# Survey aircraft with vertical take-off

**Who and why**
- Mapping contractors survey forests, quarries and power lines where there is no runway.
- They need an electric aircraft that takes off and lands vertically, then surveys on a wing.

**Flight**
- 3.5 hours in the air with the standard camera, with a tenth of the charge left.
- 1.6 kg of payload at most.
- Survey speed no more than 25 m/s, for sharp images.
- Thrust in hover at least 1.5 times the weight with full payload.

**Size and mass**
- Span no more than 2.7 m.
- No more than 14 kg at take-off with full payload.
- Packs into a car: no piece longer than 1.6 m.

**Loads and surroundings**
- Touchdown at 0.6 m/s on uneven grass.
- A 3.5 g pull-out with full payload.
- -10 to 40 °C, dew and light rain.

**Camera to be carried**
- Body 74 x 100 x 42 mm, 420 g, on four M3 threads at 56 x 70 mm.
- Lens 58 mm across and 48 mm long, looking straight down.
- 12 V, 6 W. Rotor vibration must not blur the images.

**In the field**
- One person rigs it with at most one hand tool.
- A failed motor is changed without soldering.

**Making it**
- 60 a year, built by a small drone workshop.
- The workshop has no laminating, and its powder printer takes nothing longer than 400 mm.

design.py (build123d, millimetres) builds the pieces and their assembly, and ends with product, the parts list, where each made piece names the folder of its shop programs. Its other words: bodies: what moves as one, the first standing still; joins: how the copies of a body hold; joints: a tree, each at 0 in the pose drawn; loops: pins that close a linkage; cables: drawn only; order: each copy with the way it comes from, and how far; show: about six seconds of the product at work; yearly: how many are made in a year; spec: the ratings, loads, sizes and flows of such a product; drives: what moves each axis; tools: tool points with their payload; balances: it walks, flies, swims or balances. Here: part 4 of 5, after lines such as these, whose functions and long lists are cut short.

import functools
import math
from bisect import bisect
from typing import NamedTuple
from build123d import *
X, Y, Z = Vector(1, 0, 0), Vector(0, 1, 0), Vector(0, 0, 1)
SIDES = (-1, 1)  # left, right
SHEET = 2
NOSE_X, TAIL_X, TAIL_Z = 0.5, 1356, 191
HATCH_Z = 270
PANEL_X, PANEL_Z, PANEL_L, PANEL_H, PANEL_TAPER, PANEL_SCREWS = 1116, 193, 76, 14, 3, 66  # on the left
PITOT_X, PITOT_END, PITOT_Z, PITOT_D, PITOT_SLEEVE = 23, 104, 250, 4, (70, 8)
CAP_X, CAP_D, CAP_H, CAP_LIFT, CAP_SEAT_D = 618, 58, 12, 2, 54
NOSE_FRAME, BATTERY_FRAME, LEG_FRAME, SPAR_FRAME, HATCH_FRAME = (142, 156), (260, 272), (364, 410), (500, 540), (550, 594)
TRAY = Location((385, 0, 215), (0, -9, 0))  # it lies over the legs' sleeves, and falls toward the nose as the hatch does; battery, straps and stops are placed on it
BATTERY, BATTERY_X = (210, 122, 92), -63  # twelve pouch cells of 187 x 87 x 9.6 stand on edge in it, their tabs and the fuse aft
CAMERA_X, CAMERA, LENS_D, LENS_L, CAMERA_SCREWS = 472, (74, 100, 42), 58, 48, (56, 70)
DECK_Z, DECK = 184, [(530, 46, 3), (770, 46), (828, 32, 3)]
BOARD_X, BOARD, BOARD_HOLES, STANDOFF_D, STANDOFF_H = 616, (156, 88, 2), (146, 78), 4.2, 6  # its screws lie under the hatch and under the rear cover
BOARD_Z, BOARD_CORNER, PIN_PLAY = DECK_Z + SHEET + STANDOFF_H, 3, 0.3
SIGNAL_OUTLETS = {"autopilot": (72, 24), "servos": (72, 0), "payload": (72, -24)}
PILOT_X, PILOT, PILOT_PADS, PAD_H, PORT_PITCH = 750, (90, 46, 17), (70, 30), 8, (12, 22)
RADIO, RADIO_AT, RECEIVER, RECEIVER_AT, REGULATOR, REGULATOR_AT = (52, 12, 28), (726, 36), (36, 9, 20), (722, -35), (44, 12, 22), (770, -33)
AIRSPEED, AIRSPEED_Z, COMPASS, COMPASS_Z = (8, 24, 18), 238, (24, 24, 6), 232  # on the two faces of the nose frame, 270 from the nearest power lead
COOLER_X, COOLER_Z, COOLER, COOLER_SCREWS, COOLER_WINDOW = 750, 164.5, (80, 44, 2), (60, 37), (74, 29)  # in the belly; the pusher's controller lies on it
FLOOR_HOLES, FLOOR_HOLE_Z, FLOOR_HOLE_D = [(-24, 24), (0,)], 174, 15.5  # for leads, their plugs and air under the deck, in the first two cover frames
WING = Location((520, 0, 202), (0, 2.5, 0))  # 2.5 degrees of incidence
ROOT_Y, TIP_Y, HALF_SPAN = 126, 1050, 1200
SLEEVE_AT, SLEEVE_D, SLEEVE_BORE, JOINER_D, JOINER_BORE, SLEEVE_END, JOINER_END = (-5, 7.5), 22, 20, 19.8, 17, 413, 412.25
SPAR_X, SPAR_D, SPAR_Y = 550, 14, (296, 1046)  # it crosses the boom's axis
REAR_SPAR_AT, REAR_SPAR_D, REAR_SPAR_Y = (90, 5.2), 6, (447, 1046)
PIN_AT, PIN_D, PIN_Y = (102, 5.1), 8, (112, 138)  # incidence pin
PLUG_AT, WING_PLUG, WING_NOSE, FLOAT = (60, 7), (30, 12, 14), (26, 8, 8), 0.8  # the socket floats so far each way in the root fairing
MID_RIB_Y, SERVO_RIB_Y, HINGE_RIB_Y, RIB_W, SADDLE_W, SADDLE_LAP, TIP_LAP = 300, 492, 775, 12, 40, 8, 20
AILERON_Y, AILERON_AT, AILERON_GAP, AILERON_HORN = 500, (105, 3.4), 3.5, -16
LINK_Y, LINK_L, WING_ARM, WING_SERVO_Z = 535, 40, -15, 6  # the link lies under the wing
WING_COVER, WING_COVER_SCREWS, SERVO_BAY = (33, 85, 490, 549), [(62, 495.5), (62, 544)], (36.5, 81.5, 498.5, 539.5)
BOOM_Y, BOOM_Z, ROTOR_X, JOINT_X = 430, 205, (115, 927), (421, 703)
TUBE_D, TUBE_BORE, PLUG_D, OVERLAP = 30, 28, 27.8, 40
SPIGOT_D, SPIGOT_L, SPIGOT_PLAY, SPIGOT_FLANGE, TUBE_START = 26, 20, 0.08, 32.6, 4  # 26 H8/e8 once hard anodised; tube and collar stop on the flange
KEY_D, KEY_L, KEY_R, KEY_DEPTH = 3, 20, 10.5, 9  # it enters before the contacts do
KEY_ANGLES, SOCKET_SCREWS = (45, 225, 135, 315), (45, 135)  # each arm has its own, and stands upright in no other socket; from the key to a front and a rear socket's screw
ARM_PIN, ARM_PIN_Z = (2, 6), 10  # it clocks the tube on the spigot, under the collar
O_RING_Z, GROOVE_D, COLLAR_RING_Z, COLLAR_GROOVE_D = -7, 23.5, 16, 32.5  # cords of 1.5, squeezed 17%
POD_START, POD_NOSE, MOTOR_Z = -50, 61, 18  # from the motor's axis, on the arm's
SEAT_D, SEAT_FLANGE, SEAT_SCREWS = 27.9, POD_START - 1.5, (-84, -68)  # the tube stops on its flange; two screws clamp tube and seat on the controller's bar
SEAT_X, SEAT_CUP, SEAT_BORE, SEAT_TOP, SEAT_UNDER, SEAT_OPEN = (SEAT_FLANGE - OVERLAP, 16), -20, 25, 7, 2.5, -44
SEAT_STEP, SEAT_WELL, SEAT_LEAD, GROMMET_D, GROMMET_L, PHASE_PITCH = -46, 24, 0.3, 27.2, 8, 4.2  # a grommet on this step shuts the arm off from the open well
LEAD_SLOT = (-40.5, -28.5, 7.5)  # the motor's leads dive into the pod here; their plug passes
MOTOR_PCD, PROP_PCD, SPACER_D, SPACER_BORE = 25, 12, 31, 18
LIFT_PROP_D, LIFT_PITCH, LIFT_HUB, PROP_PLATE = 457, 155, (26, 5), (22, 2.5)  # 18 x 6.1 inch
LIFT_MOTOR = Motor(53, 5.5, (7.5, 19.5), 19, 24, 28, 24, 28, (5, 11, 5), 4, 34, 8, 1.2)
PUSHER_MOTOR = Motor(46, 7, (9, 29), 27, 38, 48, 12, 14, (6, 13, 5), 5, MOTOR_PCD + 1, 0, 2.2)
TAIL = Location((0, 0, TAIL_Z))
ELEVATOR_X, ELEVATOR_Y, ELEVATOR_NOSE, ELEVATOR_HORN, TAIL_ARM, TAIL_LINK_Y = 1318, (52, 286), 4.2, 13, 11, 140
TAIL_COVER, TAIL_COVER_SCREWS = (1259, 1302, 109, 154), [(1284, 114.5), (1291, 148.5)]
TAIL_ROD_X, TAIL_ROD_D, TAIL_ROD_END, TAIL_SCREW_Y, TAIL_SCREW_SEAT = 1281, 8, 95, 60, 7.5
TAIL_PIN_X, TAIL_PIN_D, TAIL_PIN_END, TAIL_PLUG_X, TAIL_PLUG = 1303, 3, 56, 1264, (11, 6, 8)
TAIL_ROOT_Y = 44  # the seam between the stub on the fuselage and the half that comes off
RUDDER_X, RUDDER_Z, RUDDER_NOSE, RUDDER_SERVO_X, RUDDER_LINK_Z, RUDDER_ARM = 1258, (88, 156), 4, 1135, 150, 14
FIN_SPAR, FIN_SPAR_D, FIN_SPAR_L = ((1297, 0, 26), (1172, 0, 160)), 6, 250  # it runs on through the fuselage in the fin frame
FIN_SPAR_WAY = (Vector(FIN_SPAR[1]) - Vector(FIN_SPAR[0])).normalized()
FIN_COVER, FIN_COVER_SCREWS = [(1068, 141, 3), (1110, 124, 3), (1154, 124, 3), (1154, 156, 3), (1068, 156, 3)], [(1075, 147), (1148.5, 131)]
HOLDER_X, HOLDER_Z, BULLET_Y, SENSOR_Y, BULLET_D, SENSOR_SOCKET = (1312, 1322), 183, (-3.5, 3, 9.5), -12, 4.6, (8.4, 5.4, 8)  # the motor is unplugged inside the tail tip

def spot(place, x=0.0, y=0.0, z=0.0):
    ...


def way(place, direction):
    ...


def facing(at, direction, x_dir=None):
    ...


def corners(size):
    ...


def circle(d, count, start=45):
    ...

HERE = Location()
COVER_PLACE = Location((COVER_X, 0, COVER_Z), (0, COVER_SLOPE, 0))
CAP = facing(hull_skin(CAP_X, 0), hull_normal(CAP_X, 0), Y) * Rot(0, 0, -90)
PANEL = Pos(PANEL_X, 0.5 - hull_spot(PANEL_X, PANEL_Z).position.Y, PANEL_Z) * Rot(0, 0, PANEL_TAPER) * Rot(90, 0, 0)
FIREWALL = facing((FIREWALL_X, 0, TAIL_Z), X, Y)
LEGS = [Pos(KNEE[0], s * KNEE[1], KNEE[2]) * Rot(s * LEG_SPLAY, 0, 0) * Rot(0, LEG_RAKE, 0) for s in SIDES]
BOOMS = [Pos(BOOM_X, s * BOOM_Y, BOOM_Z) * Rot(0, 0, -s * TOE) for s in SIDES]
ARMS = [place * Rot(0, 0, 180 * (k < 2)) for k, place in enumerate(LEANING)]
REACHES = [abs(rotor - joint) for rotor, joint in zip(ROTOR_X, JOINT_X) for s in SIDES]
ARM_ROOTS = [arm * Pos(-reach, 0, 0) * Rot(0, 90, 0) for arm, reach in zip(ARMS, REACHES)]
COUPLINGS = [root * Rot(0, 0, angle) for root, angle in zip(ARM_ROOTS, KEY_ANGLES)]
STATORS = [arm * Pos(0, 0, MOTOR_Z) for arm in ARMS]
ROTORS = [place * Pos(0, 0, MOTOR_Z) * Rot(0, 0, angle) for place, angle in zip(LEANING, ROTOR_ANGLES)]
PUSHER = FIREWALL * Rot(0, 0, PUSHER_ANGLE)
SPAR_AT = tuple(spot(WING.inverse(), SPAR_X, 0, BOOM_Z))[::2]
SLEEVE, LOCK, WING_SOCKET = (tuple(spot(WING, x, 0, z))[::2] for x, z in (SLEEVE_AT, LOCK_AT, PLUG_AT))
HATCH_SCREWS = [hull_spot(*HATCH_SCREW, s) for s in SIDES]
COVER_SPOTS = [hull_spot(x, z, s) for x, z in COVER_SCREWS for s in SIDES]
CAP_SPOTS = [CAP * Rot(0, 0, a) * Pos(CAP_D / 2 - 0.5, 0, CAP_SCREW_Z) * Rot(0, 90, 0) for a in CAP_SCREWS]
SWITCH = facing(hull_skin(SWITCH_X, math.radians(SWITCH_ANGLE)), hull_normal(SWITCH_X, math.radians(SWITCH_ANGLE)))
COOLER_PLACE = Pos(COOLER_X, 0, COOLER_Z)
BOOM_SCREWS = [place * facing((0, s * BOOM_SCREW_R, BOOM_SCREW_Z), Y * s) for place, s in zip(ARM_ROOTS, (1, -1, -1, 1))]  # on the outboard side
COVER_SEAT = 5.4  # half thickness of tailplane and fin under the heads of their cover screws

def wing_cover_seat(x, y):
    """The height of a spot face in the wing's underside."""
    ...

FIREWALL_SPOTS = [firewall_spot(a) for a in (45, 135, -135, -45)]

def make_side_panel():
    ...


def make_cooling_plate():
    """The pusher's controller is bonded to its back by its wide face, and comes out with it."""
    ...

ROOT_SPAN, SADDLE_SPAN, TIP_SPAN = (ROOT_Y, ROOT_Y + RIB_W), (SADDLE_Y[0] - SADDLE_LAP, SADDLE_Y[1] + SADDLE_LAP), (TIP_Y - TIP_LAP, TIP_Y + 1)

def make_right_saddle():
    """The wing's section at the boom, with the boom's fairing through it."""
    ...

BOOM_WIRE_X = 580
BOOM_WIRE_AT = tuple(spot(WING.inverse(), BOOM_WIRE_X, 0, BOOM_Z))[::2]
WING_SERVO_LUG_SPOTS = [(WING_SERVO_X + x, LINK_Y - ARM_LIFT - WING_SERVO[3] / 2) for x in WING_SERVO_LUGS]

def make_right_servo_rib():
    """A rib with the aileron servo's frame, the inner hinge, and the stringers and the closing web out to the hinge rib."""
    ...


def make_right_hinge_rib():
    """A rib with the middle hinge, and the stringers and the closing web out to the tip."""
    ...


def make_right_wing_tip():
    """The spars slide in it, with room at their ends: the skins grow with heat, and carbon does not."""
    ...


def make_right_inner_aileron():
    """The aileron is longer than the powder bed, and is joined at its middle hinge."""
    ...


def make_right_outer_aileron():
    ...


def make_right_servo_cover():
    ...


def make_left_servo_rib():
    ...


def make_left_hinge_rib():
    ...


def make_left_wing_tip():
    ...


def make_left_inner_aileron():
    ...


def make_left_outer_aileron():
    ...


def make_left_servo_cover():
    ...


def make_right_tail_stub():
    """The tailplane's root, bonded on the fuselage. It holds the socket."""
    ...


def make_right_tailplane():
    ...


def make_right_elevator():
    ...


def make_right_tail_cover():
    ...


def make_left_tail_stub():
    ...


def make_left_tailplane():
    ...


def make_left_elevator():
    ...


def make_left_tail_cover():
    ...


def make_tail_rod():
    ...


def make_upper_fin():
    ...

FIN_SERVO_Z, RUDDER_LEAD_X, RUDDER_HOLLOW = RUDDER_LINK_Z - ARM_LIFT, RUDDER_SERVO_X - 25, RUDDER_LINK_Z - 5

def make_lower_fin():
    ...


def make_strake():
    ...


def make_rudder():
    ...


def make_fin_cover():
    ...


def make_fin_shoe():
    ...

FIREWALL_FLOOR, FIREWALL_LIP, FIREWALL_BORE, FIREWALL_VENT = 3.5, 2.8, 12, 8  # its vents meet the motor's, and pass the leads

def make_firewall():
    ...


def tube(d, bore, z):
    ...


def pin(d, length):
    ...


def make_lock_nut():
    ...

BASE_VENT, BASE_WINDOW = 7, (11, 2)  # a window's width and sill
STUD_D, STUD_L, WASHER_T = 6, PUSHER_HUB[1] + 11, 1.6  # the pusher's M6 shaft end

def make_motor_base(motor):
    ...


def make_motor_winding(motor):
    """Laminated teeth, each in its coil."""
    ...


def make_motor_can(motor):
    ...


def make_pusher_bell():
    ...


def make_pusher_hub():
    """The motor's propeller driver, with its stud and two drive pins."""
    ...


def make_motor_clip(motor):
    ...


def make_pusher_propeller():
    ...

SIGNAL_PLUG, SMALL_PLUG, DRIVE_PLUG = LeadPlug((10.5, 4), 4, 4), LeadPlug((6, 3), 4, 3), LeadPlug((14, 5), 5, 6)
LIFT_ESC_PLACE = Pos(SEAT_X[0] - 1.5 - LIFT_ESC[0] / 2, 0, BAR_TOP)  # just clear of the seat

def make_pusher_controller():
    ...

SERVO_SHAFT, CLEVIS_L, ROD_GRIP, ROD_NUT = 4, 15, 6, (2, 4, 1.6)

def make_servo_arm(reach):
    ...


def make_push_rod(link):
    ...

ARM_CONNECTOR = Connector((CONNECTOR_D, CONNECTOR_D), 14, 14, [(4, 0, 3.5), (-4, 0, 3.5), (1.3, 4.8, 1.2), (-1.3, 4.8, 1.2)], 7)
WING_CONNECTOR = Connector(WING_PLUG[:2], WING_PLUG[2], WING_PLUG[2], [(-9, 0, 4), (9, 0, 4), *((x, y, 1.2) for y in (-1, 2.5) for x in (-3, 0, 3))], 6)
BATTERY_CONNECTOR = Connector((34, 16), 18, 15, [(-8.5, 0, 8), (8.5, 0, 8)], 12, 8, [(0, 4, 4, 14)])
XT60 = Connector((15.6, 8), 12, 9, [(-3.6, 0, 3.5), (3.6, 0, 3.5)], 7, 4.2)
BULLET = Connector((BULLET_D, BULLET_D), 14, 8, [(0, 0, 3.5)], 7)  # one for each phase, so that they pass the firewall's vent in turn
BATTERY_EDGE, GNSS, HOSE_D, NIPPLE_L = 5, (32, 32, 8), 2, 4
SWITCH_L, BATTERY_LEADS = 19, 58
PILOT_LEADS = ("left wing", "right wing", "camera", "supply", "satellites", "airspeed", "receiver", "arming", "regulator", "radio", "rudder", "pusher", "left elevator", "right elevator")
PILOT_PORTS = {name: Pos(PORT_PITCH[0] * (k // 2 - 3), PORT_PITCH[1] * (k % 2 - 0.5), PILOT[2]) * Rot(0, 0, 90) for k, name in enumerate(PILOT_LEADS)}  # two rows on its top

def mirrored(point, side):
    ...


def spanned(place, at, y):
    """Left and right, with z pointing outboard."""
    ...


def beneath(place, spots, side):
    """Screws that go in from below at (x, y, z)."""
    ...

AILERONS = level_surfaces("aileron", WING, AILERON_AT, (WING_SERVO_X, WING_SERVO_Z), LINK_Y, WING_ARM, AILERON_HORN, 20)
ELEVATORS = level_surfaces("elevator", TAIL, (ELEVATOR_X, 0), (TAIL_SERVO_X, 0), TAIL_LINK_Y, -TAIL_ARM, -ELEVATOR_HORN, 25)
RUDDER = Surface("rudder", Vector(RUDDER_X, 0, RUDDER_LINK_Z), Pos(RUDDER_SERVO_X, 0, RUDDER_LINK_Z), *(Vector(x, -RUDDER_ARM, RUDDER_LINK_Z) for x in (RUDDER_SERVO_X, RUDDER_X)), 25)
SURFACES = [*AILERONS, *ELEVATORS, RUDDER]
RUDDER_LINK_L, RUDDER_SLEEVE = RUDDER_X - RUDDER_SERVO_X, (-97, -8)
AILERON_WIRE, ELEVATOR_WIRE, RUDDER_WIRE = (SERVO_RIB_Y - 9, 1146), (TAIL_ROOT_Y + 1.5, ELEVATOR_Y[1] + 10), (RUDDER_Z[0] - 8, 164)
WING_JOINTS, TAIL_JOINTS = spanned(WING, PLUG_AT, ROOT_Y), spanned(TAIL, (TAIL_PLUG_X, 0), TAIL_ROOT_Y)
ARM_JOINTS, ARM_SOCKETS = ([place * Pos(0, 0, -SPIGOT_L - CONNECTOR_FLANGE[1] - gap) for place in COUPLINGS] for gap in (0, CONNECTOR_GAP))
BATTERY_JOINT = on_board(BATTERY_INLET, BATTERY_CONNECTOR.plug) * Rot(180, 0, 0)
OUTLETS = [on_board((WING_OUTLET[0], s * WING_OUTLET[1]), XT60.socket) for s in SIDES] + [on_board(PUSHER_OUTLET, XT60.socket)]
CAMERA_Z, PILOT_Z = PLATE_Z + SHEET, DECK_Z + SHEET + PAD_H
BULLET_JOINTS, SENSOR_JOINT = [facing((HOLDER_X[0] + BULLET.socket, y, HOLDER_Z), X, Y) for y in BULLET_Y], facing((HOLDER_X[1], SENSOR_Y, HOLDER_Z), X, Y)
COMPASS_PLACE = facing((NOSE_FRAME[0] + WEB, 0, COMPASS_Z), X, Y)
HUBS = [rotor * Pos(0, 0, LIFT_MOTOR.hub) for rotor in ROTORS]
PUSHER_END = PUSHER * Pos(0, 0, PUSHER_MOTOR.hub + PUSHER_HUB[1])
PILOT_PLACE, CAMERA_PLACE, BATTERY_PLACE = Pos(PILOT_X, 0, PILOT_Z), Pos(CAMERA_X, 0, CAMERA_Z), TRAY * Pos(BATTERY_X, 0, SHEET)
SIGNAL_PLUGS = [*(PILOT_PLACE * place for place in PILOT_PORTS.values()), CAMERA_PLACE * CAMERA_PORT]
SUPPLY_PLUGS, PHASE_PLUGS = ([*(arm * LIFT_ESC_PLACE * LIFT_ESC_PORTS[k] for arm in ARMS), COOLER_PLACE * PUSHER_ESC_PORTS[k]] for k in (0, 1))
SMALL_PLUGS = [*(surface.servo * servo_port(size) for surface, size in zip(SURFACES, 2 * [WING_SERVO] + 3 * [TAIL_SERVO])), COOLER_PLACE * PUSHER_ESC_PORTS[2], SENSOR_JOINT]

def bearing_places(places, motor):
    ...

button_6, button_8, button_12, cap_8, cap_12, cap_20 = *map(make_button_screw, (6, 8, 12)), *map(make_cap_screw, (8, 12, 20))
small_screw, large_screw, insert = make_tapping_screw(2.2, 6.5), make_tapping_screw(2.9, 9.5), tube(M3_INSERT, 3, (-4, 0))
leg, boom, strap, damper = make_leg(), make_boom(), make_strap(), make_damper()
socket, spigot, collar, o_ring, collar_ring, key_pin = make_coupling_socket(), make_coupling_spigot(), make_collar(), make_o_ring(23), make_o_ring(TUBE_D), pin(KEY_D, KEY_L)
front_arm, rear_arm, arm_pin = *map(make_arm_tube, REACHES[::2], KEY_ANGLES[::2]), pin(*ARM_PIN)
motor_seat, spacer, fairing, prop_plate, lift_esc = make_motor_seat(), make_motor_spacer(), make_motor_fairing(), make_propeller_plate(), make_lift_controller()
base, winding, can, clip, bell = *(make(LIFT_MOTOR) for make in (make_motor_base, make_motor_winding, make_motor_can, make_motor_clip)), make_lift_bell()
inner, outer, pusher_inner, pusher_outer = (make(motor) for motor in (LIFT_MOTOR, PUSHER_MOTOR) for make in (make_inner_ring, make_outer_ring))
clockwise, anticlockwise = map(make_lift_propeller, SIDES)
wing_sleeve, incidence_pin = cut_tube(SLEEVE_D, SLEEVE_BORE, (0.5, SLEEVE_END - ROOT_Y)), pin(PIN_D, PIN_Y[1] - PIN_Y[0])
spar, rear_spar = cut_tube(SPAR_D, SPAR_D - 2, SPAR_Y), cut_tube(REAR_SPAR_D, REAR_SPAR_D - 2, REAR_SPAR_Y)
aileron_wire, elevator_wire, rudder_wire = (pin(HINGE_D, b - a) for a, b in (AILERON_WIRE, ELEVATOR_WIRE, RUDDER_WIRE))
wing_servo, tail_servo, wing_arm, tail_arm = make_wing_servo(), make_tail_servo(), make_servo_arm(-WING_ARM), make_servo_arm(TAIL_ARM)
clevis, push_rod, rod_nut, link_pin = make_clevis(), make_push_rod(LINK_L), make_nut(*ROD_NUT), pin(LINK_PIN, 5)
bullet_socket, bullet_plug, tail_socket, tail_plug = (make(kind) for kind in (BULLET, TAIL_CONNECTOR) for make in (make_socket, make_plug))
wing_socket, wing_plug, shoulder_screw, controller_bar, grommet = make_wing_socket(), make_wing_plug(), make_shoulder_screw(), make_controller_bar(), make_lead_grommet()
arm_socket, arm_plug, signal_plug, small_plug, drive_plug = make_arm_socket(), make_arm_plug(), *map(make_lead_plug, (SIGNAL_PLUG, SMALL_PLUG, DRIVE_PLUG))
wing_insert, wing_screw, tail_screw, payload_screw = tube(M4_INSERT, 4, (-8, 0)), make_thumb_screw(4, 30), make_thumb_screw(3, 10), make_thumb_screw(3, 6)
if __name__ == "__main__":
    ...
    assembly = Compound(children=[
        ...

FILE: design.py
        WING * make_right_saddle(),  # Right saddle-1
        WING * make_left_servo_rib(),  # Left servo rib-1
        WING * make_right_servo_rib(),  # Right servo rib-1
        WING * make_left_hinge_rib(),  # Left hinge rib-1
        WING * make_right_hinge_rib(),  # Right hinge rib-1
        WING * make_left_wing_tip(),  # Left wing tip-1
        WING * make_right_wing_tip(),  # Right wing tip-1
        WING * make_left_inner_aileron(),  # Left inner aileron-1
        WING * make_right_inner_aileron(),  # Right inner aileron-1
        WING * make_left_outer_aileron(),  # Left outer aileron-1
        WING * make_right_outer_aileron(),  # Right outer aileron-1
        WING * make_left_servo_cover(),  # Left servo cover-1
        WING * make_right_servo_cover(),  # Right servo cover-1
        *[place * wing_sleeve for place in spanned(WING, SLEEVE_AT, ROOT_Y)],  # Wing sleeve
        *[place * spar for place in spanned(WING, SPAR_AT, 0)],  # Spar
        *[place * rear_spar for place in spanned(WING, REAR_SPAR_AT, 0)],  # Rear spar
        *[place * incidence_pin for place in spanned(WING, PIN_AT, PIN_Y[0])],  # Incidence pin
        *[place * aileron_wire for place in spanned(WING, AILERON_AT, AILERON_WIRE[0])],  # Aileron hinge wire
        *[surface.servo * wing_servo for surface in AILERONS],  # Aileron servo
        *[surface.arm * wing_arm for surface in AILERONS],  # Aileron servo arm
        *[place * small_screw for s in SIDES for place in beneath(WING, [(*at, WING_SERVO_Z - 1) for at in WING_SERVO_LUG_SPOTS], s)],  # Servo screw
        *[place * small_screw for s in SIDES for place in beneath(WING, [(*at, wing_cover_seat(*at)) for at in WING_COVER_SCREWS], s)],  # Wing cover screw
        *[place * clevis for surface in SURFACES for place in surface.clevises],  # Clevis
        *[place * Pos(0, 0, -2.5) * link_pin for surface in SURFACES for place in surface.clevises],  # Clevis pin
        *[surface.rod * push_rod for surface in SURFACES[:4]],  # Push rod
        *[place * facing((CLEVIS_L, 0, 0), X, Y) * rod_nut for surface in SURFACES for place in surface.clevises],  # Rod nut
        *[place * Rot(turn, 0, 0) * boom for place, turn in zip(BOOMS, (180, 0))],  # Boom
        *[place * socket for place in COUPLINGS],  # Coupling socket
        *[place * button_8 for place in BOOM_SCREWS],  # Boom screw, thread lock
        *[place * spigot for place in COUPLINGS],  # Coupling spigot
        *[place * collar for place in COUPLINGS],  # Collar
        *[place * Pos(0, 0, O_RING_Z) * o_ring for place in COUPLINGS],  # O-ring
        *[place * Pos(0, 0, COLLAR_RING_Z) * collar_ring for place in COUPLINGS],  # Collar O-ring
        *[place * Pos(KEY_R, 0, KEY_DEPTH - SPIGOT_L - KEY_L) * key_pin for place in COUPLINGS],  # Key pin
        *[place * facing((0, TUBE_D / 2 - 0.1, ARM_PIN_Z), -Y) * arm_pin for place in COUPLINGS],  # Arm pin
        *[place * arm_socket for place in ARM_SOCKETS],  # Arm socket
        *[place * arm_plug for place in ARM_JOINTS],  # Arm plug
        *[place * front_arm for place in ARM_ROOTS[:2]],  # Front arm
        *[place * rear_arm for place in ARM_ROOTS[2:]],  # Rear arm
        *[place * motor_seat for place in ARMS],  # Motor seat
        *[place * facing((x, 0, -TUBE_D / 2), -Z) * button_8 for place in ARMS for x in SEAT_SCREWS],  # Seat screw, thread lock
        *[place * controller_bar for place in ARMS],  # Controller bar
        *[place * LIFT_ESC_PLACE * lift_esc for place in ARMS],  # Lift controller
        *[place * Pos(SEAT_STEP, 0, 0) * grommet for place in ARMS],  # Lead grommet
        *[place * fairing for place in ARMS],  # Motor fairing
        *[place * Pos(0, 0, SEAT_TOP) * spacer for place in ARMS],  # Motor spacer
        *[place * facing((*at, SEAT_UNDER), -Z) * cap_20 for place in ARMS for at in circle(MOTOR_PCD, 4)],  # Motor screw, thread lock
        *[place * base for place in STATORS],  # Lift motor base
        *[place * winding for place in STATORS],  # Lift motor winding
        *[place * outer for place in bearing_places(STATORS, LIFT_MOTOR)],  # Lift bearing outer ring
        *[place * inner for place in bearing_places(ROTORS, LIFT_MOTOR)],  # Lift bearing inner ring
        *[place * can for place in ROTORS],  # Lift motor can
        *[place * bell for place in ROTORS],  # Lift motor bell
        *[place * clip for place in ROTORS],  # Lift motor clip
        *[place * clockwise for place in HUBS[::3]],  # Clockwise propeller
        *[place * anticlockwise for place in HUBS[1:3]],  # Anticlockwise propeller
        *[place * Pos(0, 0, LIFT_HUB[1]) * prop_plate for place in HUBS],  # Propeller plate
        *[place * Pos(*at, LIFT_HUB[1] + PROP_PLATE[1]) * button_12 for place in HUBS for at in circle(PROP_PCD, 2, 0)],  # Propeller screw, thread lock
        TAIL * facing((TAIL_ROD_X, 0, 0), Y, Z) * make_tail_rod(),  # Tail rod-1
        spanned(TAIL, (TAIL_PIN_X, 0), -TAIL_PIN_END)[1] * pin(TAIL_PIN_D, 2 * TAIL_PIN_END),  # Tail pin-1
        *[place * tail_socket for place in TAIL_JOINTS],  # Tail socket
        *[place * tail_plug for place in TAIL_JOINTS],  # Tail plug
        TAIL * make_left_tail_stub(),  # Left tail stub-1
        TAIL * make_right_tail_stub(),  # Right tail stub-1
        TAIL * make_left_tailplane(),  # Left tailplane-1
        TAIL * make_right_tailplane(),  # Right tailplane-1
        TAIL * make_left_elevator(),  # Left elevator-1
        TAIL * make_right_elevator(),  # Right elevator-1
        TAIL * make_left_tail_cover(),  # Left tail cover-1
        TAIL * make_right_tail_cover(),  # Right tail cover-1
        *[place * elevator_wire for place in spanned(TAIL, (ELEVATOR_X, 0), ELEVATOR_WIRE[0])],  # Elevator hinge wire
        *[surface.servo * tail_servo for surface in ELEVATORS],  # Elevator servo
        *[surface.arm * tail_arm for surface in ELEVATORS],  # Elevator servo arm
        *[place * small_screw for s in SIDES for place in beneath(TAIL, [(*at, -COVER_SEAT) for at in TAIL_COVER_SCREWS], s)],  # Tail cover screw
        *[place * tail_screw for s in SIDES for place in beneath(TAIL, [(TAIL_ROD_X, TAIL_SCREW_Y, -TAIL_SCREW_SEAT)], s)],  # Tail thumb screw
        HERE * make_upper_fin(),  # Upper fin-1
        HERE * make_lower_fin(),  # Lower fin-1
        HERE * make_strake(),  # Strake-1
        facing(FIN_SPAR[0], FIN_SPAR_WAY) * pin(FIN_SPAR_D, FIN_SPAR_L),  # Fin spar-1
        HERE * make_fin_shoe(),  # Fin shoe-1
        HERE * make_rudder(),  # Rudder-1
        Pos(RUDDER_X, 0, RUDDER_WIRE[0]) * rudder_wire,  # Rudder hinge wire-1
        RUDDER.servo * tail_servo,  # Rudder servo-1
        RUDDER.arm * make_servo_arm(RUDDER_ARM),  # Rudder servo arm-1
        RUDDER.rod * make_push_rod(RUDDER_LINK_L),  # Rudder rod-1
        RUDDER.rod * tube(4, 2.1, RUDDER_SLEEVE),  # Rudder rod sleeve-1
        HERE * make_fin_cover(),  # Fin cover-1
        *[facing((x, -COVER_SEAT, z), -Y) * small_screw for x, z in FIN_COVER_SCREWS],  # Fin cover screw
        COOLER_PLACE * make_pusher_controller(),  # Pusher controller-1
        COOLER_PLACE * make_cooling_plate(),  # Cooling plate-1
        *[COOLER_PLACE * facing((*at, -COOLER[2]), -Z) * small_screw for at in corners(COOLER_SCREWS)],  # Cooling plate screw
        PANEL * Pos(0, 0, -SHEET) * make_side_panel(),  # Side panel-1
        *[PANEL * Pos(s * PANEL_SCREWS / 2, 0, 0) * small_screw for s in SIDES],  # Side panel screw
        FIREWALL * make_firewall(),  # Firewall-1
        *[place * button_8 for place in FIREWALL_SPOTS],  # Firewall screw, locking patch
        *[FIREWALL * facing((*at, -FIREWALL_FLOOR), -Z) * cap_8 for at in circle(MOTOR_PCD, 4)],  # Pusher screw, thread lock
        FIREWALL * make_motor_base(PUSHER_MOTOR),  # Pusher motor base-1
        FIREWALL * make_motor_winding(PUSHER_MOTOR),  # Pusher motor winding-1
        *[place * pusher_outer for place in bearing_places([FIREWALL], PUSHER_MOTOR)],  # Pusher bearing outer ring
        *[place * pusher_inner for place in bearing_places([PUSHER], PUSHER_MOTOR)],  # Pusher bearing inner ring
        PUSHER * make_motor_can(PUSHER_MOTOR),  # Pusher motor can-1
        PUSHER * make_pusher_bell(),  # Pusher motor bell-1
        PUSHER * make_pusher_hub(),  # Pusher motor hub-1
        PUSHER * make_motor_clip(PUSHER_MOTOR),  # Pusher motor clip-1
        PUSHER_END * Rot(180, 0, 0) * make_pusher_propeller(),  # Pusher propeller-1
        PUSHER_END * tube(12, 6.4, (0, WASHER_T)),  # Pusher washer-1
        PUSHER_END * Pos(0, 0, WASHER_T) * make_lock_nut(),  # Pusher nut-1
    ])


# ================================================================ wiring
RED, BLACK, SIGNAL, HOSE = "red rubber", "black rubber", "dark grey rubber", "clear"
PAIR, TRIO, PULSE = (RED, BLACK), (SIGNAL, RED, BLACK), (SIGNAL, BLACK)
QUAD, SIX = (RED, SIGNAL, SIGNAL, BLACK), (RED, *4 * [SIGNAL], BLACK)


def lead(d, finish, *points):
    """A cable through the corners, each rounded to four diameters where there is room."""
    points = [Vector(p) for p in points]
    ways, runs = zip(*(((b - a).normalized(), (b - a).length) for a, b in zip(points, points[1:])))
    wants = [0, *(4 * d * math.tan(math.radians(u.get_angle(v)) / 2) for u, v in zip(ways, ways[1:])), 0]
    room = [min(1, 0.98 * run / (a + b + 1e-9)) for run, a, b in zip(runs, wants, wants[1:])]
    through = [(points[0], ways[0])]
    for k in range(1, len(ways)):
        reach = wants[k] * min(room[k - 1], room[k])
        through += [(points[k] - ways[k - 1] * reach, ways[k - 1]), (points[k] + ways[k] * reach, ways[k])]
    through.append((points[-1], ways[-1]))
    kept = [b for a, b in zip([None, *through], through) if a is None or b is through[-1] or (b[0] - a[0]).length > 1]
    return {"d": d, "finish": finish, "through": [["frame", xyz(p), xyz(v)] for p, v in kept]}


def ribbon(d, finishes, *points):
    """Cores side by side, which keep their distance round each corner."""
    points = [Vector(p) for p in points]
    ways = [(b - a).normalized() for a, b in zip(points, points[1:])]
    across = ways[0].cross(Z if abs(ways[0].Z) < 0.9 else X).normalized()
    offsets = [across]
    for u, v in zip(ways, ways[1:]):
        lean = across.dot(v) / (1 + u.dot(v))
        offsets.append(across - u * lean)
        across = across - (u + v) * lean
    for k, finish in enumerate(finishes):
        apart = (d + 0.1) * (k - (len(finishes) - 1) / 2)
        yield lead(d, finish, *(p + step * apart for p, step in zip(points, [*offsets, across])))


def twisted(a, b, d, turns, side):
    """One core of a twisted pair from a to b, as places and headings. With side 1 it ends on top."""
    line = Plane(a, x_dir=Y, z_dir=b - a).location
    r, count, through = d / 2 + 0.2, round(4 * turns), []
    for k in range(count):
        place = line * Rot(0, 0, 90 * (side + k - count)) * Pos(r, 0, (b - a).length * k / count)
        through.append(["frame", xyz(place.position), xyz(way(place, Vector(0, 2 * math.pi * r * turns * bool(k), (b - a).length).normalized()))])
    return through


def wound(place, at, z, angles):
    """Corners of a lead that winds round a connector's axis, to meet a pole that the key has turned."""
    return [spot(place * Rot(0, 0, angles[0] + (angles[1] - angles[0]) * k / 3), *at, z[0] + (z[1] - z[0]) * k / 3) for k in range(4)]


def xyz(vector):
    return [round(v, 4) + 0.0 for v in vector]


def in_wing(side, *points):
    return [spot(WING, *mirrored(p, side)) for p in points]


def into(plug, kind, straight, across=0.0):
    """The last corner of a lead, and its end on the back of its plug."""
    return [spot(plug, across, 0, kind.proud + reach) for reach in (straight, 0)]


def to_pilot(name, high):
    """A lead comes down on the autopilot from this height."""
    return into(PILOT_PLACE * PILOT_PORTS[name], SIGNAL_PLUG, high - PILOT_Z - PILOT[2] - SIGNAL_PLUG.proud)

def power_leads():
    """Black goes to the forward pole of each connector, and red to the aft one. The battery's pair is twisted, and parts only at its socket."""
    start = spot(BATTERY_PLACE, BATTERY[0] / 2, 0, BATTERY_LEADS)
    bend, apart = Vector(CAMERA_X + 40, 0, start.Z - 2), 3.45
    for n, (e, colour) in enumerate(zip(SIDES, (BLACK, RED))):
        a = spot(BATTERY_JOINT, BATTERY_CONNECTOR.pins[n][0], 0, -BATTERY_CONNECTOR.socket)
        x = BATTERY_JOINT.position.X + apart * e
        core = lead(6.5, colour, bend + Z * apart * e, (x, 0, bend.Z + apart * e), (x, 0, a.Z + 22), (a.X, 0, a.Z + 4), a)
        yield {**core, "through": twisted(start, bend, 6.5, 1.5, e) + core["through"]}
        for s, outlet, joint in zip(SIDES, OUTLETS, WING_JOINTS):
            a, b = spot(outlet, XT60.pins[n][0], 0, XT60.plug), spot(joint, WING_CONNECTOR.pins[n][0], 0, -WING_CONNECTOR.socket)
            yield lead(4, colour, a, (a.X, a.Y, 236), (a.X, s * 64, 236), (b.X, s * 90, b.Z), b)
        a = spot(OUTLETS[2], XT60.pins[n][0], 0, XT60.plug)
        yield lead(3.5, colour, a, (a.X, a.Y, 230), (a.X, -61, 230), (a.X, -61, 179), (640, -24 - 2 * e, FLOOR_HOLE_Z), (676, -24 - 2 * e, FLOOR_HOLE_Z), *into(SUPPLY_PLUGS[4], DRIVE_PLUG, 14, -4.5 * e))
    winding = PUSHER_MOTOR.stack[0] - 1.3
    for k, ((v, w), joint) in enumerate(zip(sorted(circle(3.6, 3, 90)), BULLET_JOINTS)):
        socket, plug, end = spot(joint, 0, 0, -BULLET.socket), spot(joint, 0, 0, BULLET.plug), spot(FIREWALL, v, w - PUSHER_MOTOR.vents / 2, winding)
        bundle = [(x, y + v, z + w) for x, y, z in ((808, -2, FLOOR_HOLE_Z), (850, -2, FLOOR_HOLE_Z), (990, 4, 182), (1080, 12, 184), (1185, 12, 184))]
        yield lead(3, BLACK, *reversed(into(PHASE_PLUGS[4], DRIVE_PLUG, 8, PHASE_PITCH * (k - 1))), *bundle, (1240, socket.Y, HOLDER_Z - 1), socket - X * 12, socket)
        yield lead(3, BLACK, plug, plug + X * 4, end - X * 15, end)
    socket, end = spot(SENSOR_JOINT, 0, 0, -SENSOR_SOCKET[2]), spot(FIREWALL, -PUSHER_MOTOR.vents / 2, 0, winding)
    yield from ribbon(1.1, TRIO, *reversed(into(SMALL_PLUGS[5], SMALL_PLUG, 10)), (806, 3.5, FLOOR_HOLE_Z + 2), (850, 3.5, FLOOR_HOLE_Z + 4), (990, -4, 182), (1100, -10, 181), socket - X * 14, socket)
    yield from ribbon(1.1, TRIO, *reversed(into(SENSOR_JOINT, SMALL_PLUG, 4)), end - X * 22, end)


def fuselage_leads():
    deck, (x, z) = DECK_Z + SHEET, WING_SOCKET
    pads = {name: Vector(BOARD_X + u, v, BOARD_Z + BOARD[2]) for name, (u, v) in SIGNAL_OUTLETS.items()}
    regulator = [Vector(REGULATOR_AT[0] + s * (REGULATOR[0] / 2 - 6), REGULATOR_AT[1], deck + REGULATOR[2]) for s in SIDES]
    for e in SIDES:
        yield lead(HOSE_D, HOSE, (PITOT_END + NIPPLE_L, 1.1 * e, PITOT_Z), (112, 1.1 * e, PITOT_Z), (126, 3 * e, AIRSPEED_Z + 6), (NOSE_FRAME[0] - AIRSPEED[0] - NIPPLE_L, 3 * e, AIRSPEED_Z + 6))
        arming, end = spot(SWITCH, 2 * e, 0, -SWITCH_L), to_pilot("arming", 246)
        yield lead(1.1, SIGNAL, arming, (arming.X, arming.Y, 226), (205, 70 + e, 240), (235, 79 + e, 243), (610, 79 + e, 243), (650, 40 + e, 246), *(p + Y * e for p in end))
    for s, side in zip(SIDES, ("left", "right")):
        yield from ribbon(1.1, SIX, *reversed(to_pilot(f"{side} wing", 222)), (700, s * 14, 222), (640, s * 68, 222), (x, s * 74, 212), (x, s * 94, z), (x, s * (ROOT_Y - WING_PLUG[2]), z))
        yield from ribbon(1.1, TRIO, *reversed(to_pilot(f"{side} elevator", 230)), (830, 4 * s, 230), (985, 3 * s, 200), (1020, 3 * s, 200), (1100, 12 * s, 202), (1180, 12 * s, 202),
                          (1235, 3 * s, TAIL_Z + 3), (TAIL_PLUG_X, 3 * s, TAIL_Z), (TAIL_PLUG_X, s * (TAIL_ROOT_Y - TAIL_PLUG[2]), TAIL_Z))
    plug = into(SMALL_PLUGS[4], SMALL_PLUG, 6)
    yield from ribbon(1.1, TRIO, *reversed(to_pilot("rudder", 235)), (830, -9, 235), (985, -5, 194), (1010, -5, 194), (1060, 0, 180), (RUDDER_LEAD_X, 0, 180), (RUDDER_LEAD_X, 0, plug[0].Z), *plug)
    yield from ribbon(1.1, PULSE, *reversed(to_pilot("pusher", 222)), (774, 51, 222), (774, 51, 178), (730, 30, 177), (700, 12, 176), *into(SUPPLY_PLUGS[4], DRIVE_PLUG, 12))
    yield from ribbon(1.3, QUAD, pads["autopilot"], (*tuple(pads["autopilot"])[:2], 230), *to_pilot("supply", 230))
    yield from ribbon(1.7, PAIR, pads["servos"], (*tuple(pads["servos"])[:2], 216), (712, -30, 216), regulator[0] + Z * 8, regulator[0])
    yield from ribbon(2.3, PAIR, regulator[1], regulator[1] + Z * 20, *to_pilot("regulator", 228))
    yield from ribbon(1.7, PAIR, pads["payload"], (*tuple(pads["payload"])[:2], 250), *into(SIGNAL_PLUGS[-1], SIGNAL_PLUG, 30, -2.5))
    yield from ribbon(1.1, PULSE, *reversed(to_pilot("camera", 230)), (700, -14, 246), *into(SIGNAL_PLUGS[-1], SIGNAL_PLUG, 30, 2.5))
    yield from ribbon(1.1, SIX, spot(CAP, 0, 0, CAP_LIFT), spot(CAP, 0, 0, -24), (700, -11, 258), *to_pilot("satellites", 250))
    a = Vector(NOSE_FRAME[0] - AIRSPEED[0] / 2, AIRSPEED[1] / 2, AIRSPEED_Z - 4)
    yield from ribbon(1.1, QUAD, a, (a.X, 44, a.Z), (160, 54, a.Z), (176, 68, a.Z), (230, 74, 250), (610, 74, 250), (650, 34, 240), *to_pilot("airspeed", 240))
    b = spot(COMPASS_PLACE, -COMPASS[0] / 2, 0, COMPASS[2] / 2)
    yield from ribbon(1.1, QUAD, mirrored(a, -1), (a.X - 2, -42, b.Z), (b.X + 3, -42, b.Z), b)
    for name, (u, v), size, cores in (("radio", RADIO_AT, RADIO, QUAD), ("receiver", RECEIVER_AT, RECEIVER, TRIO)):
        yield from ribbon(1.1, cores, (u + 12, v, deck + size[2]), (u + 12, v, 225), *to_pilot(name, 225))


def wing_leads():
    """From the root plug into the boom, past the spar, to the arm sockets; and on to the aileron's servo.
    Each arm takes a black lead from the plug's minus pole and a red one from its plus pole, a signal and the signals' ground."""
    for k, (plug, socket, arm) in enumerate(zip(ARM_JOINTS, ARM_SOCKETS, ARMS)):
        s, out, root = SIDES[k % 2], SIDES[k // 2], WING_JOINTS[k % 2]
        (minus, plus, *_, fore, ground, aft), back = WING_CONNECTOR.pins, 180 - (KEY_ANGLES[k] + 180) % 360
        cores = zip((minus, plus, ground, aft if out > 0 else fore), ARM_CONNECTOR.pins, (BLACK, RED, BLACK, SIGNAL), (3, 3, 1.1, 1.1), (-3.8, 3.8, -1, 1), (-4.8, 4.8, -1, 1))
        for (u, v, _), (i, j, _), colour, d, level, lane in cores:
            x, y, z, power = BOOM_WIRE_X + out * (2.5 if d > 2 else 4.5), s * BOOM_Y, BOOM_Z + level, d > 2
            start, end = spot(root, u, v + 1.5 * out * power, WING_CONNECTOR.plug), spot(socket, i, j, -ARM_CONNECTOR.socket)
            round_spar = [(SPAR_X + w, y + 3.4 * s * (not power), BOOM_Z + math.copysign(9, level)) for w in (7, -8)] if out < 0 else []
            yield lead(d, colour, start, start + Y * 20 * s, (x, s * (MID_RIB_Y - 20), z), (x, y, z), *round_spar, *wound(socket, (i, j), (-60, -22), (back, 0)), end)
            yield lead(d, colour, spot(plug, i, j, ARM_CONNECTOR.plug), *wound(plug, (i, j), (22, 50), (0, back)), *into(SUPPLY_PLUGS[k], DRIVE_PLUG, 14, lane))
        dive, height = sum(LEAD_SLOT[:2]) / 2 - 1, MOTOR_Z + BASE_WINDOW[1] + 1.7
        for n in (-1, 0, 1):
            course = [(SEAT_STEP - 2 * GROMMET_L, n * PHASE_PITCH, 0), (dive, n * PHASE_PITCH, 0), (dive, n * 3.3, height), (-LIFT_MOTOR.vents / 2 - 2, n * 3.3, height)]
            yield lead(3, BLACK, spot(PHASE_PLUGS[k], n * PHASE_PITCH, 0, DRIVE_PLUG.proud), *(spot(arm, *corner) for corner in course))
    for k, s in enumerate(SIDES):
        x, z = BOOM_WIRE_AT
        yield from ribbon(1.1, TRIO, *in_wing(s, (x, ROOT_Y + WING_PLUG[2], z), (x, SADDLE_SPAN[1], z)), *into(SMALL_PLUGS[k], SMALL_PLUG, 20))
        yield from ribbon(1.1, TRIO, *(mirrored((TAIL_PLUG_X, y, TAIL_Z), s) for y in (TAIL_ROOT_Y + TAIL_PLUG[2], 70)), *into(SMALL_PLUGS[k + 2], SMALL_PLUG, 22))


# ================================================================ the product
WHITE, FRAME_GREY, CARBON, BLACK_METAL = "#f2f3f4 paint", "#55585c plastic", "#1c1c1e plastic", "black anodised"
ALUMINIUM, STRONG_ALUMINIUM, LAMINATE = "aluminium 6061-T6", "aluminium 7075-T6", "phenolic laminate"
HANDS = ("Left", "Right")
ROTOR_NAMES = ("front left rotor", "front right rotor", "rear left rotor", "rear right rotor")
LIFT = "brushless outrunner motor 44.4 V, 220 rpm/V, 1100 W, 28 A"
CRUISE = "brushless outrunner motor 44.4 V, 220 rpm/V, 1000 W, 23 A, with Hall index sensor and pinned propeller driver"
WING_SERVO_NAME, TAIL_SERVO_NAME, RUDDER_SERVO_NAME = "thin wing servo 7.4 V 0.75 N m, metal gears", "micro servo 7.4 V 0.5 N m, metal gears, arm 11", "micro servo 7.4 V 0.5 N m, metal gears, arm 14"
PROPELLERS = ("Clockwise propeller-1", "Anticlockwise propeller-1", "Anticlockwise propeller-2", "Clockwise propeller-2")
ARM_TUBES = ("Front arm-1", "Front arm-2", "Rear arm-1", "Rear arm-2")
SERVO_COPIES = [("Aileron", 1), ("Aileron", 2), ("Elevator", 1), ("Elevator", 2), ("Rudder", 1)]
FRAMES = ["Nose frame", "Battery frame", "Leg frame", "Payload bay", "Spar frame", "Hatch frame", "Front cover frame", "Middle cover frame", "Rear cover frame", "Controller frame", "Fin frame", "Tail frame"]
RIBS = ["root rib", "middle rib", "saddle", "servo rib", "hinge rib", "wing tip"]


def made(material, finish, *names, **words):
    return {name: {"folder": name.lower().replace(" ", "_"), "material": material, "finish": finish, **words} for name in names}


def bought(name, finish, material, grams, **words):
    return {"bought": name, "finish": finish, "material": material, "grams": grams, **words}


def carbon(d, bore, length, finish=CARBON, extra=""):
    name = f"carbon fibre tube {d} x {bore}" if bore else f"carbon fibre rod {d}"
    return bought(f"{name}, {length:g} long{extra}", finish, "carbon fibre", round(1.55e-3 * math.pi / 4 * (d * d - bore * bore) * length, 1))


def wire(d, span):
    length = span[1] - span[0]
    return bought(f"spring steel wire {d}, {length:g} long", "steel", "spring steel", round(7.85e-3 * math.pi / 4 * d * d * length, 1))


def handed(*names):
    return [f"{hand} {name}" for name in names for hand in HANDS]


def thread(male, d, pitch, a, b):
    return {"male": male, "d": d, "pitch": pitch, "from": xyz(a), "to": xyz(b)}


def tapped(spots, z0, z1):
    return [thread(False, 3, 0.5, (*at, z0), (*at, z1)) for at in spots]


def thumb_screw(d, pitch, length, grams):
    return bought(f"knurled thumb screw DIN 653 M{d}x{length} with locking patch", BLACK_METAL, "aluminium", grams, threads=[thread(True, d, pitch, (0, 0, 0), (0, 0, -length))])


def copies(name, k, each=1):
    """The k-th set of so many copies."""
    return [f"{name}-{k * each + n + 1}" for n in range(each)]


def stator(kind, k):
    return [*copies(f"{kind} motor base", k), *copies(f"{kind} motor winding", k), *copies(f"{kind} bearing outer ring", k, 2)]


def rotor(kind, k):
    return [*copies(f"{kind} motor bell", k), *copies(f"{kind} motor can", k), *copies(f"{kind} motor clip", k), *copies(f"{kind} bearing inner ring", k, 2)]


def servo(k):
    kind, n = SERVO_COPIES[k]
    return [f"{kind} servo-{n}", f"{kind} servo arm-{n}"]


def link(k):
    return [*copies("Clevis", k, 2), *copies("Clevis pin", k, 2), *copies("Rod nut", k, 2), *(copies("Push rod", k) if k < 4 else ["Rudder rod-1", "Rudder rod sleeve-1"])]


def glue(one, *others):
    return [[one, other, "glue"] for other in others]


def put(names, direction=None, travel=0):
    names = [names] if isinstance(names, str) else list(names)
    return {"put": names, "from": xyz(direction), "travel": travel} if direction else {"put": names}


def through(names, *moves):
    return {**put(names), "path": [xyz(move) for move in moves]}


def through_hatch(names, *moves):
    return through(names, *moves, Z * 150)


def each(names, places, travel=15):
    """Screws and inserts, each along its own axis."""
    return [put(name, way(place, Z), travel) for name, place in zip(names, places)]


def fitted(name, steps, direction, travel):
    """Built aside, then put in as one."""
    return [{"group": name, "steps": steps}, put(f"@{name}", direction, travel)]


def servo_steps(k, direction, travel):
    """It goes in with its lead plugged on."""
    return fitted(f"{SURFACES[k].name} servo", [put(servo(k)), put(f"Small plug-{k + 1}", way(SMALL_PLUGS[k], Z), 10)], direction, travel)


def link_steps(k):
    surface, (fore, aft, fore_pin, aft_pin, fore_nut, aft_nut, rod, *sleeve) = SURFACES[k], link(k)
    along = way(surface.clevises[0], X)
    steps = [put(rod), put(fore_nut, -along, 10), *(put(name, along, 110) for name in sleeve), put(aft_nut, along, 10), put(fore, -along, 10), put(aft, along, 10)]
    return [*fitted(f"{surface.name} link", steps, way(surface.arm, X), 15), put([fore_pin, aft_pin], surface.axis * (-1 if k == 4 else 1), 6)]


def frame_with_inserts(name, first):
    return [put(f"{name}-1"), *each(copies("Insert", first, 2), (HATCH_SCREWS + COVER_SPOTS)[2 * first:], 8)]


def fuselage_steps():
    up = way(TRAY, Z)
    nose = [put("Nose frame-1"), put("Airspeed sensor-1", -X, 15), put("Compass-1", X, 25)]
    bay = [put("Battery tray-1"), put("Battery stop-1", up, 10), put("Battery frame-1", -up, 90), put("Leg frame-1", -up, 90), put(copies("Tray screw", 0, 6), up, 15)]
    tail = [put("Tail frame-1"), put([*copies("Bullet socket", 0, 3), "Sensor socket-1"], X, 50)]
    board = [put("Power board-1"), put(["Battery plug-1", *copies("Power outlet", 0, 3)], Z, 15)]
    deck = [put("Avionics deck-1"), put(copies("Standoff", 0, 4), Z, 12), put("Spar frame-1", -X, 30),
            *fitted("front cover frame", frame_with_inserts("Front cover frame", 1), X, 300), *fitted("middle cover frame", frame_with_inserts("Middle cover frame", 2), X, 40)]
    payload = [put("Payload bay-1"), put([f"Insert-{n}" for n in range(9, 13)], Z, 8), put("Window-1", Z, 50), put(copies("Damper", 0, 4), Z, 10)]
    cooler = [put("Cooling plate-1"), put("Pusher controller-1", Z, 10), put("Controller plug-5", -X, 12), put(["Phase plug-5", "Small plug-6"], X, 12)]
    return [
        put("Right shell-1"), put("Right rear longeron-1", -Y, 140), *fitted("deck", deck, -Y, 240), *fitted("payload bay", payload, Z, 200),
        *fitted("battery bay", bay, -Y, 240), *fitted("nose frame", nose, -Y, 180),
        put("Right longeron-1", -Y, 240), put("Controller frame-1", -Y, 120),
        through("Arming switch-1", -way(SWITCH, Z) * 17, Y * -120), put("Switch nut-1", way(SWITCH, Z), 15),
        *fitted("hatch frame", frame_with_inserts("Hatch frame", 0), -Y, 200), *fitted("rear cover frame", frame_with_inserts("Rear cover frame", 3), -Y, 90),
        put("Fin frame-1", -Y, 70), *fitted("tail frame", tail, -Y, 60),
        *fitted("left shell", [put("Left shell-1"), put(["Left longeron-1", "Left rear longeron-1"], Y, 120)], -Y, 130),
        *fitted("controller", cooler, -Z, 30), put(copies("Cooling plate screw", 0, 4), -Z, 12),
        put("Side panel-1", way(PANEL, Z), 10), put(copies("Side panel screw", 0, 2), way(PANEL, Z), 10), put("Centre sleeve-1", Y, 260), put(["Tail rod-1", "Tail pin-1"], Y, 130),
        *(step for k, (s, hand) in enumerate(zip(SIDES, HANDS)) for step in (
            put(f"{hand} root fairing-1", Y * s, 60), put(copies("Insert", 6 + k, 2), Y * s, 12), put(f"Wing socket-{k + 1}", Y * s, 20),
            put(copies("Wing socket screw, locking patch", k, 2), Y * s, 12), put(f"{hand} tail stub-1", Y * s, 85), put(f"Tail socket-{k + 1}", Y * s, 15))),
        put("Upper fin-1", Z, 30), put("Pitot sleeve-1", Z, 20), put("Pitot tube-1", -X, 50),
        put("Antenna seat-1", way(CAP, Z), 20), put("Satellite receiver-1", way(CAP, Z), 20), put("Antenna cap-1", way(CAP, Z), 20), *each(copies("Cap screw", 0, 2), CAP_SPOTS),
        *(step for k, (leg, hand) in enumerate(zip(LEGS, HANDS)) for step in (
            put(f"{hand} leg cuff-1", -way(leg, Z), 30), put(f"Leg-{k + 1}", -way(leg, Z), 70), put(f"Leg screw, thread lock-{k + 1}", way(leg, Z), 15))),
        {"group": "board", "steps": board}, through_hatch("@board", Z * 54, X * -152), put(copies("Board screw, thread lock", 0, 4), Z, 10),
    ]


def fin_steps():
    return fitted("lower fin", [
        put("Lower fin-1"), put("Fin spar-1", FIN_SPAR_WAY, 220), put("Strake-1", -X, 15), put("Fin shoe-1", -Z, 10), put("Rudder-1", X, 70), put("Rudder hinge wire-1", Z, 95),
        *servo_steps(4, -Y, 25), put("Fin cover-1", -Y, 25), put(copies("Fin cover screw", 0, 2), -Y, 10), *link_steps(4)], -FIN_SPAR_WAY, 80)


def wing_steps(k):
    out, up, aft, hand, n = Y * SIDES[k], way(WING, Z), way(WING, X), HANDS[k], k + 1
    sockets = [step for j in (k, k + 2) for step in fitted(f"{ROTOR_NAMES[j]} socket", [put(f"Coupling socket-{j + 1}"), put(f"Arm socket-{j + 1}", way(COUPLINGS[j], Z), 40)], way(COUPLINGS[j], Z), 35)]
    root = [put(f"{hand} root rib-1"), put([f"Wing insert-{n}", f"Incidence pin-{n}", f"Wing plug-{n}"], -out, 20)]
    steps = [
        put(f"{hand} saddle-1"), put(f"Boom-{n}", way(BOOMS[k], X), 260), put(f"Wing sleeve-{n}", -out, 20), put(f"{hand} middle rib-1", -out, 290), put(f"Spar-{n}", out, 180),
        *sockets, *each([f"Boom screw, thread lock-{j + 1}" for j in (k, k + 2)], BOOM_SCREWS[k::2], 10), *fitted(f"{hand} root rib", root, -out, 20),
        put(f"Rear spar-{n}", out, 20), put(f"{hand} servo rib-1", out, 600), put(f"{hand} hinge rib-1", out, 290), put(f"{hand} wing tip-1", out, 25),
        put(f"{hand} upper skin-1", up, 50), put([f"{hand} inner skin-1", f"{hand} outer skin-1"], -up, 30),
        *fitted(f"{hand} aileron", [put(f"{hand} inner aileron-1"), put(f"{hand} outer aileron-1", out, 10)], aft, 30), put(f"Aileron hinge wire-{n}", out, 680),
        *servo_steps(k, -up, 40), put(copies("Servo screw", k, 2), -up, 15),
        put(f"{hand} servo cover-1", -up, 10), put(copies("Wing cover screw", k, 2), -up, 10), *link_steps(k)]
    return [*fitted(f"{hand} wing", steps, out, 300), through_hatch(f"Wing thumb screw-{n}", out * -45)]


def arm_steps(k):
    """The collar goes on when the tube's bond has cured. Two screws free the pod, with its motor and controller.
    The motor's plug is threaded through the fairing's slot and the seat before the grommet goes over its leads."""
    out, up, n = way(ARMS[k], X), way(ARMS[k], Z), k + 1
    controller = [put(f"Controller bar-{n}"), put(f"Lift controller-{n}", up, 10), put(f"Phase plug-{n}", out, 12), put(f"Controller plug-{n}", -out, 12)]
    pod = [put(f"Motor seat-{n}"), put(f"Motor fairing-{n}", out, 70), put(f"Motor spacer-{n}", up, 20), put(stator("Lift", k) + rotor("Lift", k), up, 15),
           put(copies("Motor screw, thread lock", k, 4), -up, 40), put(f"Lead grommet-{n}", -out, 50), *fitted(f"{ROTOR_NAMES[k]} controller", controller, -out, 35)]
    steps = [
        put(f"Coupling spigot-{n}"), put(f"O-ring-{n}", -out, 20), put(f"Key pin-{n}", -out, 15), put(f"Arm plug-{n}", -out, 20), put(ARM_TUBES[k], out, 45), put(f"Arm pin-{n}", way(COUPLINGS[k], Y), 10),
        *fitted(f"{ROTOR_NAMES[k]} collar", [put(f"Collar-{n}"), put(f"Collar O-ring-{n}", out, 12)], out, REACHES[k]),
        *fitted(f"{ROTOR_NAMES[k]} pod", pod, out, 125), put(copies("Seat screw, thread lock", k, 2), -up, 12),
        put(PROPELLERS[k], up, 15), put(f"Propeller plate-{n}", up, 10), put(copies("Propeller screw, thread lock", k, 2), up, 15)]
    return fitted(f"{ROTOR_NAMES[k]} arm", steps, out, 35)  # the collar is screwed home as it goes on


def tailplane_steps(k):
    out, hand, n = Y * SIDES[k], HANDS[k], k + 1
    steps = [put(f"{hand} tailplane-1"), put(f"Tail plug-{n}", -out, 15), put(f"{hand} elevator-1", X, 60), put(f"Elevator hinge wire-{n}", -out, 280), *servo_steps(k + 2, -Z, 20),
             put(f"{hand} tail cover-1", -Z, 20), put(copies("Tail cover screw", k, 2), -Z, 10), *link_steps(k + 2)]
    return [*fitted(f"{hand} tailplane", steps, out, 80), put(f"Tail thumb screw-{n}", -Z, 15)]


def pusher_steps():
    """The motor's plugs pass the firewall's vents one by one, and are plugged in while the firewall hangs on their slack."""
    steps = [put("Firewall-1"), put([*stator("Pusher", 0), *rotor("Pusher", 0), "Pusher motor hub-1"], X, 10), put(copies("Pusher screw, thread lock", 0, 4), -X, 35)]
    return [put([*copies("Bullet plug", 0, 3), "Small plug-7"], X, 45), *fitted("pusher", steps, X, 35),
            *each(copies("Firewall screw, locking patch", 0, 4), FIREWALL_SPOTS, 10), *(put(f"Pusher {name}-1", X, 25) for name in ("propeller", "washer", "nut"))]


def loading_steps():
    camera = [put("Payload plate-1"), put("Camera-1", Z, 55), put(copies("Camera screw", 0, 4), -Z, 10)]
    return [
        put([*copies("Damping pad", 0, 4), "Telemetry radio-1", "Receiver-1", "Servo regulator-1"], Z, 130), put("Autopilot-1", Z, 130),
        put(copies("Signal plug", 0, len(PILOT_LEADS)), Z, 110), through_hatch(copies("Power plug", 0, 3), Z * 40, X * -70),
        put("Rear cover-1", way(COVER_PLACE, Z), 50), *each([f"Hatch screw, locking patch-{n}" for n in range(3, 9)], COVER_SPOTS, 10),
        put("Battery-1", way(TRAY, Z), 150), {"put": copies("Battery strap", 0, 2), "in_place": "tied"},
        *fitted("camera", camera, Z, 180), put(copies("Payload thumb screw", 0, 4), Z, 10), through_hatch(f"Signal plug-{len(SIGNAL_PLUGS)}", X * 12), through_hatch("Battery socket-1", Z * 40, X * -28),
        {"group": "hatch", "steps": [put("Hatch-1"), put("Hatch tongue-1", -Z, 30)]},
        {"put": ["@hatch"], "turn": {"at": [126, 0, HATCH_Z], "axis": [0, -1, 0], "angle": 3}, "path": [[5, 0, 0], [0, 0, 100]]}, *each(copies("Hatch screw, locking patch", 0, 2), HATCH_SCREWS, 10)]


def joins():
    for shell in handed("shell-1"):
        yield from glue(shell, *(f"{name}-1" for name in FRAMES), "Upper fin-1", "Lower fin-1", "Strake-1", "Pitot sleeve-1", "Antenna seat-1")
    yield from glue("Right shell-1", "Left shell-1") + glue("Hatch-1", "Hatch tongue-1") + glue("Pitot sleeve-1", "Pitot tube-1") + glue("Antenna seat-1", "Satellite receiver-1")
    yield from glue("Avionics deck-1", "Spar frame-1", "Front cover frame-1", "Middle cover frame-1", "Telemetry radio-1", "Receiver-1", "Servo regulator-1", *copies("Damping pad", 0, 4))
    yield from glue("Autopilot-1", *copies("Damping pad", 0, 4)) + glue("Nose frame-1", "Airspeed sensor-1", "Compass-1") + glue("Payload bay-1", "Window-1") + glue("Spar frame-1", "Centre sleeve-1")
    yield from glue("Cooling plate-1", "Pusher controller-1") + glue("Battery tray-1", "Battery stop-1") + glue("Fin frame-1", "Fin spar-1")
    yield from glue("Tail frame-1", "Tail rod-1", "Tail pin-1", "Sensor socket-1", *copies("Bullet socket", 0, 3))
    yield from glue("Lower fin-1", "Strake-1", "Fin spar-1", "Fin shoe-1", "Rudder hinge wire-1", "Rudder servo-1") + glue("Rudder rod-1", "Rudder rod sleeve-1")
    yield from ([f"Insert-{n + 1}", f"{name}-1", "press"] for n, name in enumerate(name for name in FRAMES[5:9] + 2 * FRAMES[3:4] + handed("root fairing") for s in SIDES))
    yield from ([name, "Avionics deck-1", "press"] for name in copies("Standoff", 0, 4))
    yield from ([name, "Power board-1", "solder"] for name in ("Battery plug-1", *copies("Power outlet", 0, 3)))
    yield from ([f"{kind} plug-{n}", f"{kind} {half}-{n}", "press"] for kind, half, count in (("Power", "outlet", 3), ("Bullet", "socket", 3), ("Wing", "socket", 2)) for n in range(1, count + 1))
    yield ["Battery plug-1", "Battery socket-1", "press"]
    controllers = [*copies("Lift controller", 0, 4), "Pusher controller-1"]
    for plug, units in (("Signal", ["Autopilot-1"] * len(PILOT_LEADS) + ["Camera-1"]), ("Controller", controllers), ("Phase", controllers),
                        ("Small", [*(servo(k)[0] for k in range(len(SURFACES))), "Pusher controller-1", "Sensor socket-1"])):
        yield from ([f"{plug} plug-{n}", unit, "press"] for n, unit in enumerate(units, 1))
    yield from ([name, "Battery-1", "tie"] for name in copies("Battery strap", 0, 2))  # they close by hook and loop round the battery and the tray
    yield from ([f"Clevis pin-{n}", f"Clevis-{n}", "press"] for n in range(1, 11))
    for n, hand in enumerate(HANDS, 1):
        root, middle, saddle, *_, tip = ribs = [f"{hand} {name}-1" for name in RIBS]
        sockets = f"Coupling socket-{n}", f"Coupling socket-{n + 2}"
        yield from glue(f"{hand} shell-1", *(f"{hand} {name}-1" for name in ("longeron", "rear longeron", "root fairing", "tail stub", "leg cuff")))
        yield from glue(f"{hand} rear longeron-1", *(f"{name}-1" for name in FRAMES[6:9]))
        yield from glue(f"{hand} root fairing-1", "Centre sleeve-1") + glue(f"{hand} tail stub-1", "Tail rod-1", f"Tail socket-{n}")
        yield from glue(f"{hand} upper skin-1", *ribs, f"{hand} inner skin-1", f"{hand} outer skin-1") + glue(f"{hand} inner skin-1", *ribs[:3]) + glue(f"{hand} outer skin-1", *ribs[2:])
        # Outboard of the saddle the spars and the wire slide in their seats, so that skins, ribs and aileron grow together with heat
        yield from glue(f"Wing sleeve-{n}", root, middle, saddle) + glue(f"Spar-{n}", middle, saddle, f"Boom-{n}") + glue(f"Rear spar-{n}", saddle) + glue(f"Aileron hinge wire-{n}", tip)
        yield from glue(root, f"Incidence pin-{n}", f"Wing plug-{n}") + glue(f"Boom-{n}", saddle, *sockets) + glue(saddle, *sockets)
        yield from glue(f"{hand} inner aileron-1", f"{hand} outer aileron-1") + glue(f"{hand} tailplane-1", f"Tail plug-{n}", f"Elevator hinge wire-{n}", f"Elevator servo-{n}")
        yield [f"Wing insert-{n}", root, "press"]
    for n, arm in enumerate(ARM_TUBES, 1):
        yield from glue(f"Coupling spigot-{n}", arm, f"Key pin-{n}", f"Arm pin-{n}", f"Arm plug-{n}") + glue(f"Coupling socket-{n}", f"Arm socket-{n}")
        yield from glue(f"Motor seat-{n}", f"Motor fairing-{n}") + glue(f"Controller bar-{n}", f"Lift controller-{n}")
        yield [f"Lead grommet-{n}", f"Motor seat-{n}", "press"]


def bodies():
    yield "frame", ["Right shell-1"]
    for k, name in enumerate(ROTOR_NAMES):
        yield name, [*rotor("Lift", k), PROPELLERS[k], f"Propeller plate-{k + 1}", *copies("Propeller screw, thread lock", k, 2)]
    yield "pusher", [*rotor("Pusher", 0), "Pusher motor hub-1", "Pusher propeller-1", "Pusher washer-1", "Pusher nut-1"]
    panels = [*([f"{hand} inner aileron-1", f"{hand} outer aileron-1"] for hand in HANDS), *([name] for name in handed("elevator-1")), ["Rudder-1"]]
    for k, surface in enumerate(SURFACES):
        yield from ((surface.name, panels[k]), (f"{surface.name} arm", servo(k)[1:]), (f"{surface.name} link", link(k)))


def hinge(name, at, axis, on="frame", **words):
    return {"name": name, "type": "hinge", "on": on, "moves": name, "at": xyz(at), "axis": xyz(axis), **words}


def joints():
    yield from (hinge(name, place.position, way(place, Z)) for name, place in zip(ROTOR_NAMES, ROTORS))
    yield hinge("pusher", PUSHER.position, X)
    for surface in SURFACES:
        yield hinge(surface.name, surface.hinge, surface.axis, range=[-surface.throw, surface.throw])
        yield hinge(f"{surface.name} arm", surface.servo.position, surface.axis)
        yield hinge(f"{surface.name} link", surface.arm_pin, surface.axis, f"{surface.name} arm")


def flight(lift, push, roll, pitch, yaw, seconds):
    """Turns of the lift rotors and of the pusher so far, and the sticks as shares of their throw."""
    turns = {name: 360 * lift * hand for name, hand in zip(ROTOR_NAMES, (-1, 1, 1, -1))}
    sticks = {surface.name: surface.throw * stick for surface, stick in zip(SURFACES, (roll, roll, -pitch, pitch, yaw))}
    return {"move": {**turns, "pusher": 360 * push, **sticks}, "seconds": seconds, "steady": True}


product = {
    "name": "VTOL fixed-wing survey drone",
    "yearly": 60,
    "balances": True,
    "pieces": {
        **made("ASA", WHITE, *handed("shell", "upper skin", "inner skin", "outer skin"), "Hatch", "Rear cover"),
        **made("PA12", WHITE, *handed("root fairing", "saddle", "wing tip", "inner aileron", "outer aileron", "servo cover", "tail stub", "tailplane", "elevator", "tail cover"),
               "Upper fin", "Lower fin", "Strake", "Rudder", "Fin cover", "Motor fairing", "Pitot sleeve", "Antenna seat", "Antenna cap"),
        **made("PA12", FRAME_GREY, *FRAMES, *handed("longeron", "rear longeron", "root rib", "middle rib", "servo rib", "hinge rib"), "Hatch tongue", "Battery stop"),
        **made("PA12", "black paint", *handed("leg cuff")),
        **made(LAMINATE, CARBON, "Battery tray", "Avionics deck", "Payload plate"),
        **made("FR4", "green plastic", "Power board"),
        **made("rubber", "black rubber", "Fin shoe"),
        **made(ALUMINIUM, "aluminium", "Boom", "Coupling spigot", "Motor seat", "Motor spacer", "Propeller plate"),
        **made(ALUMINIUM, BLACK_METAL, "Firewall"),
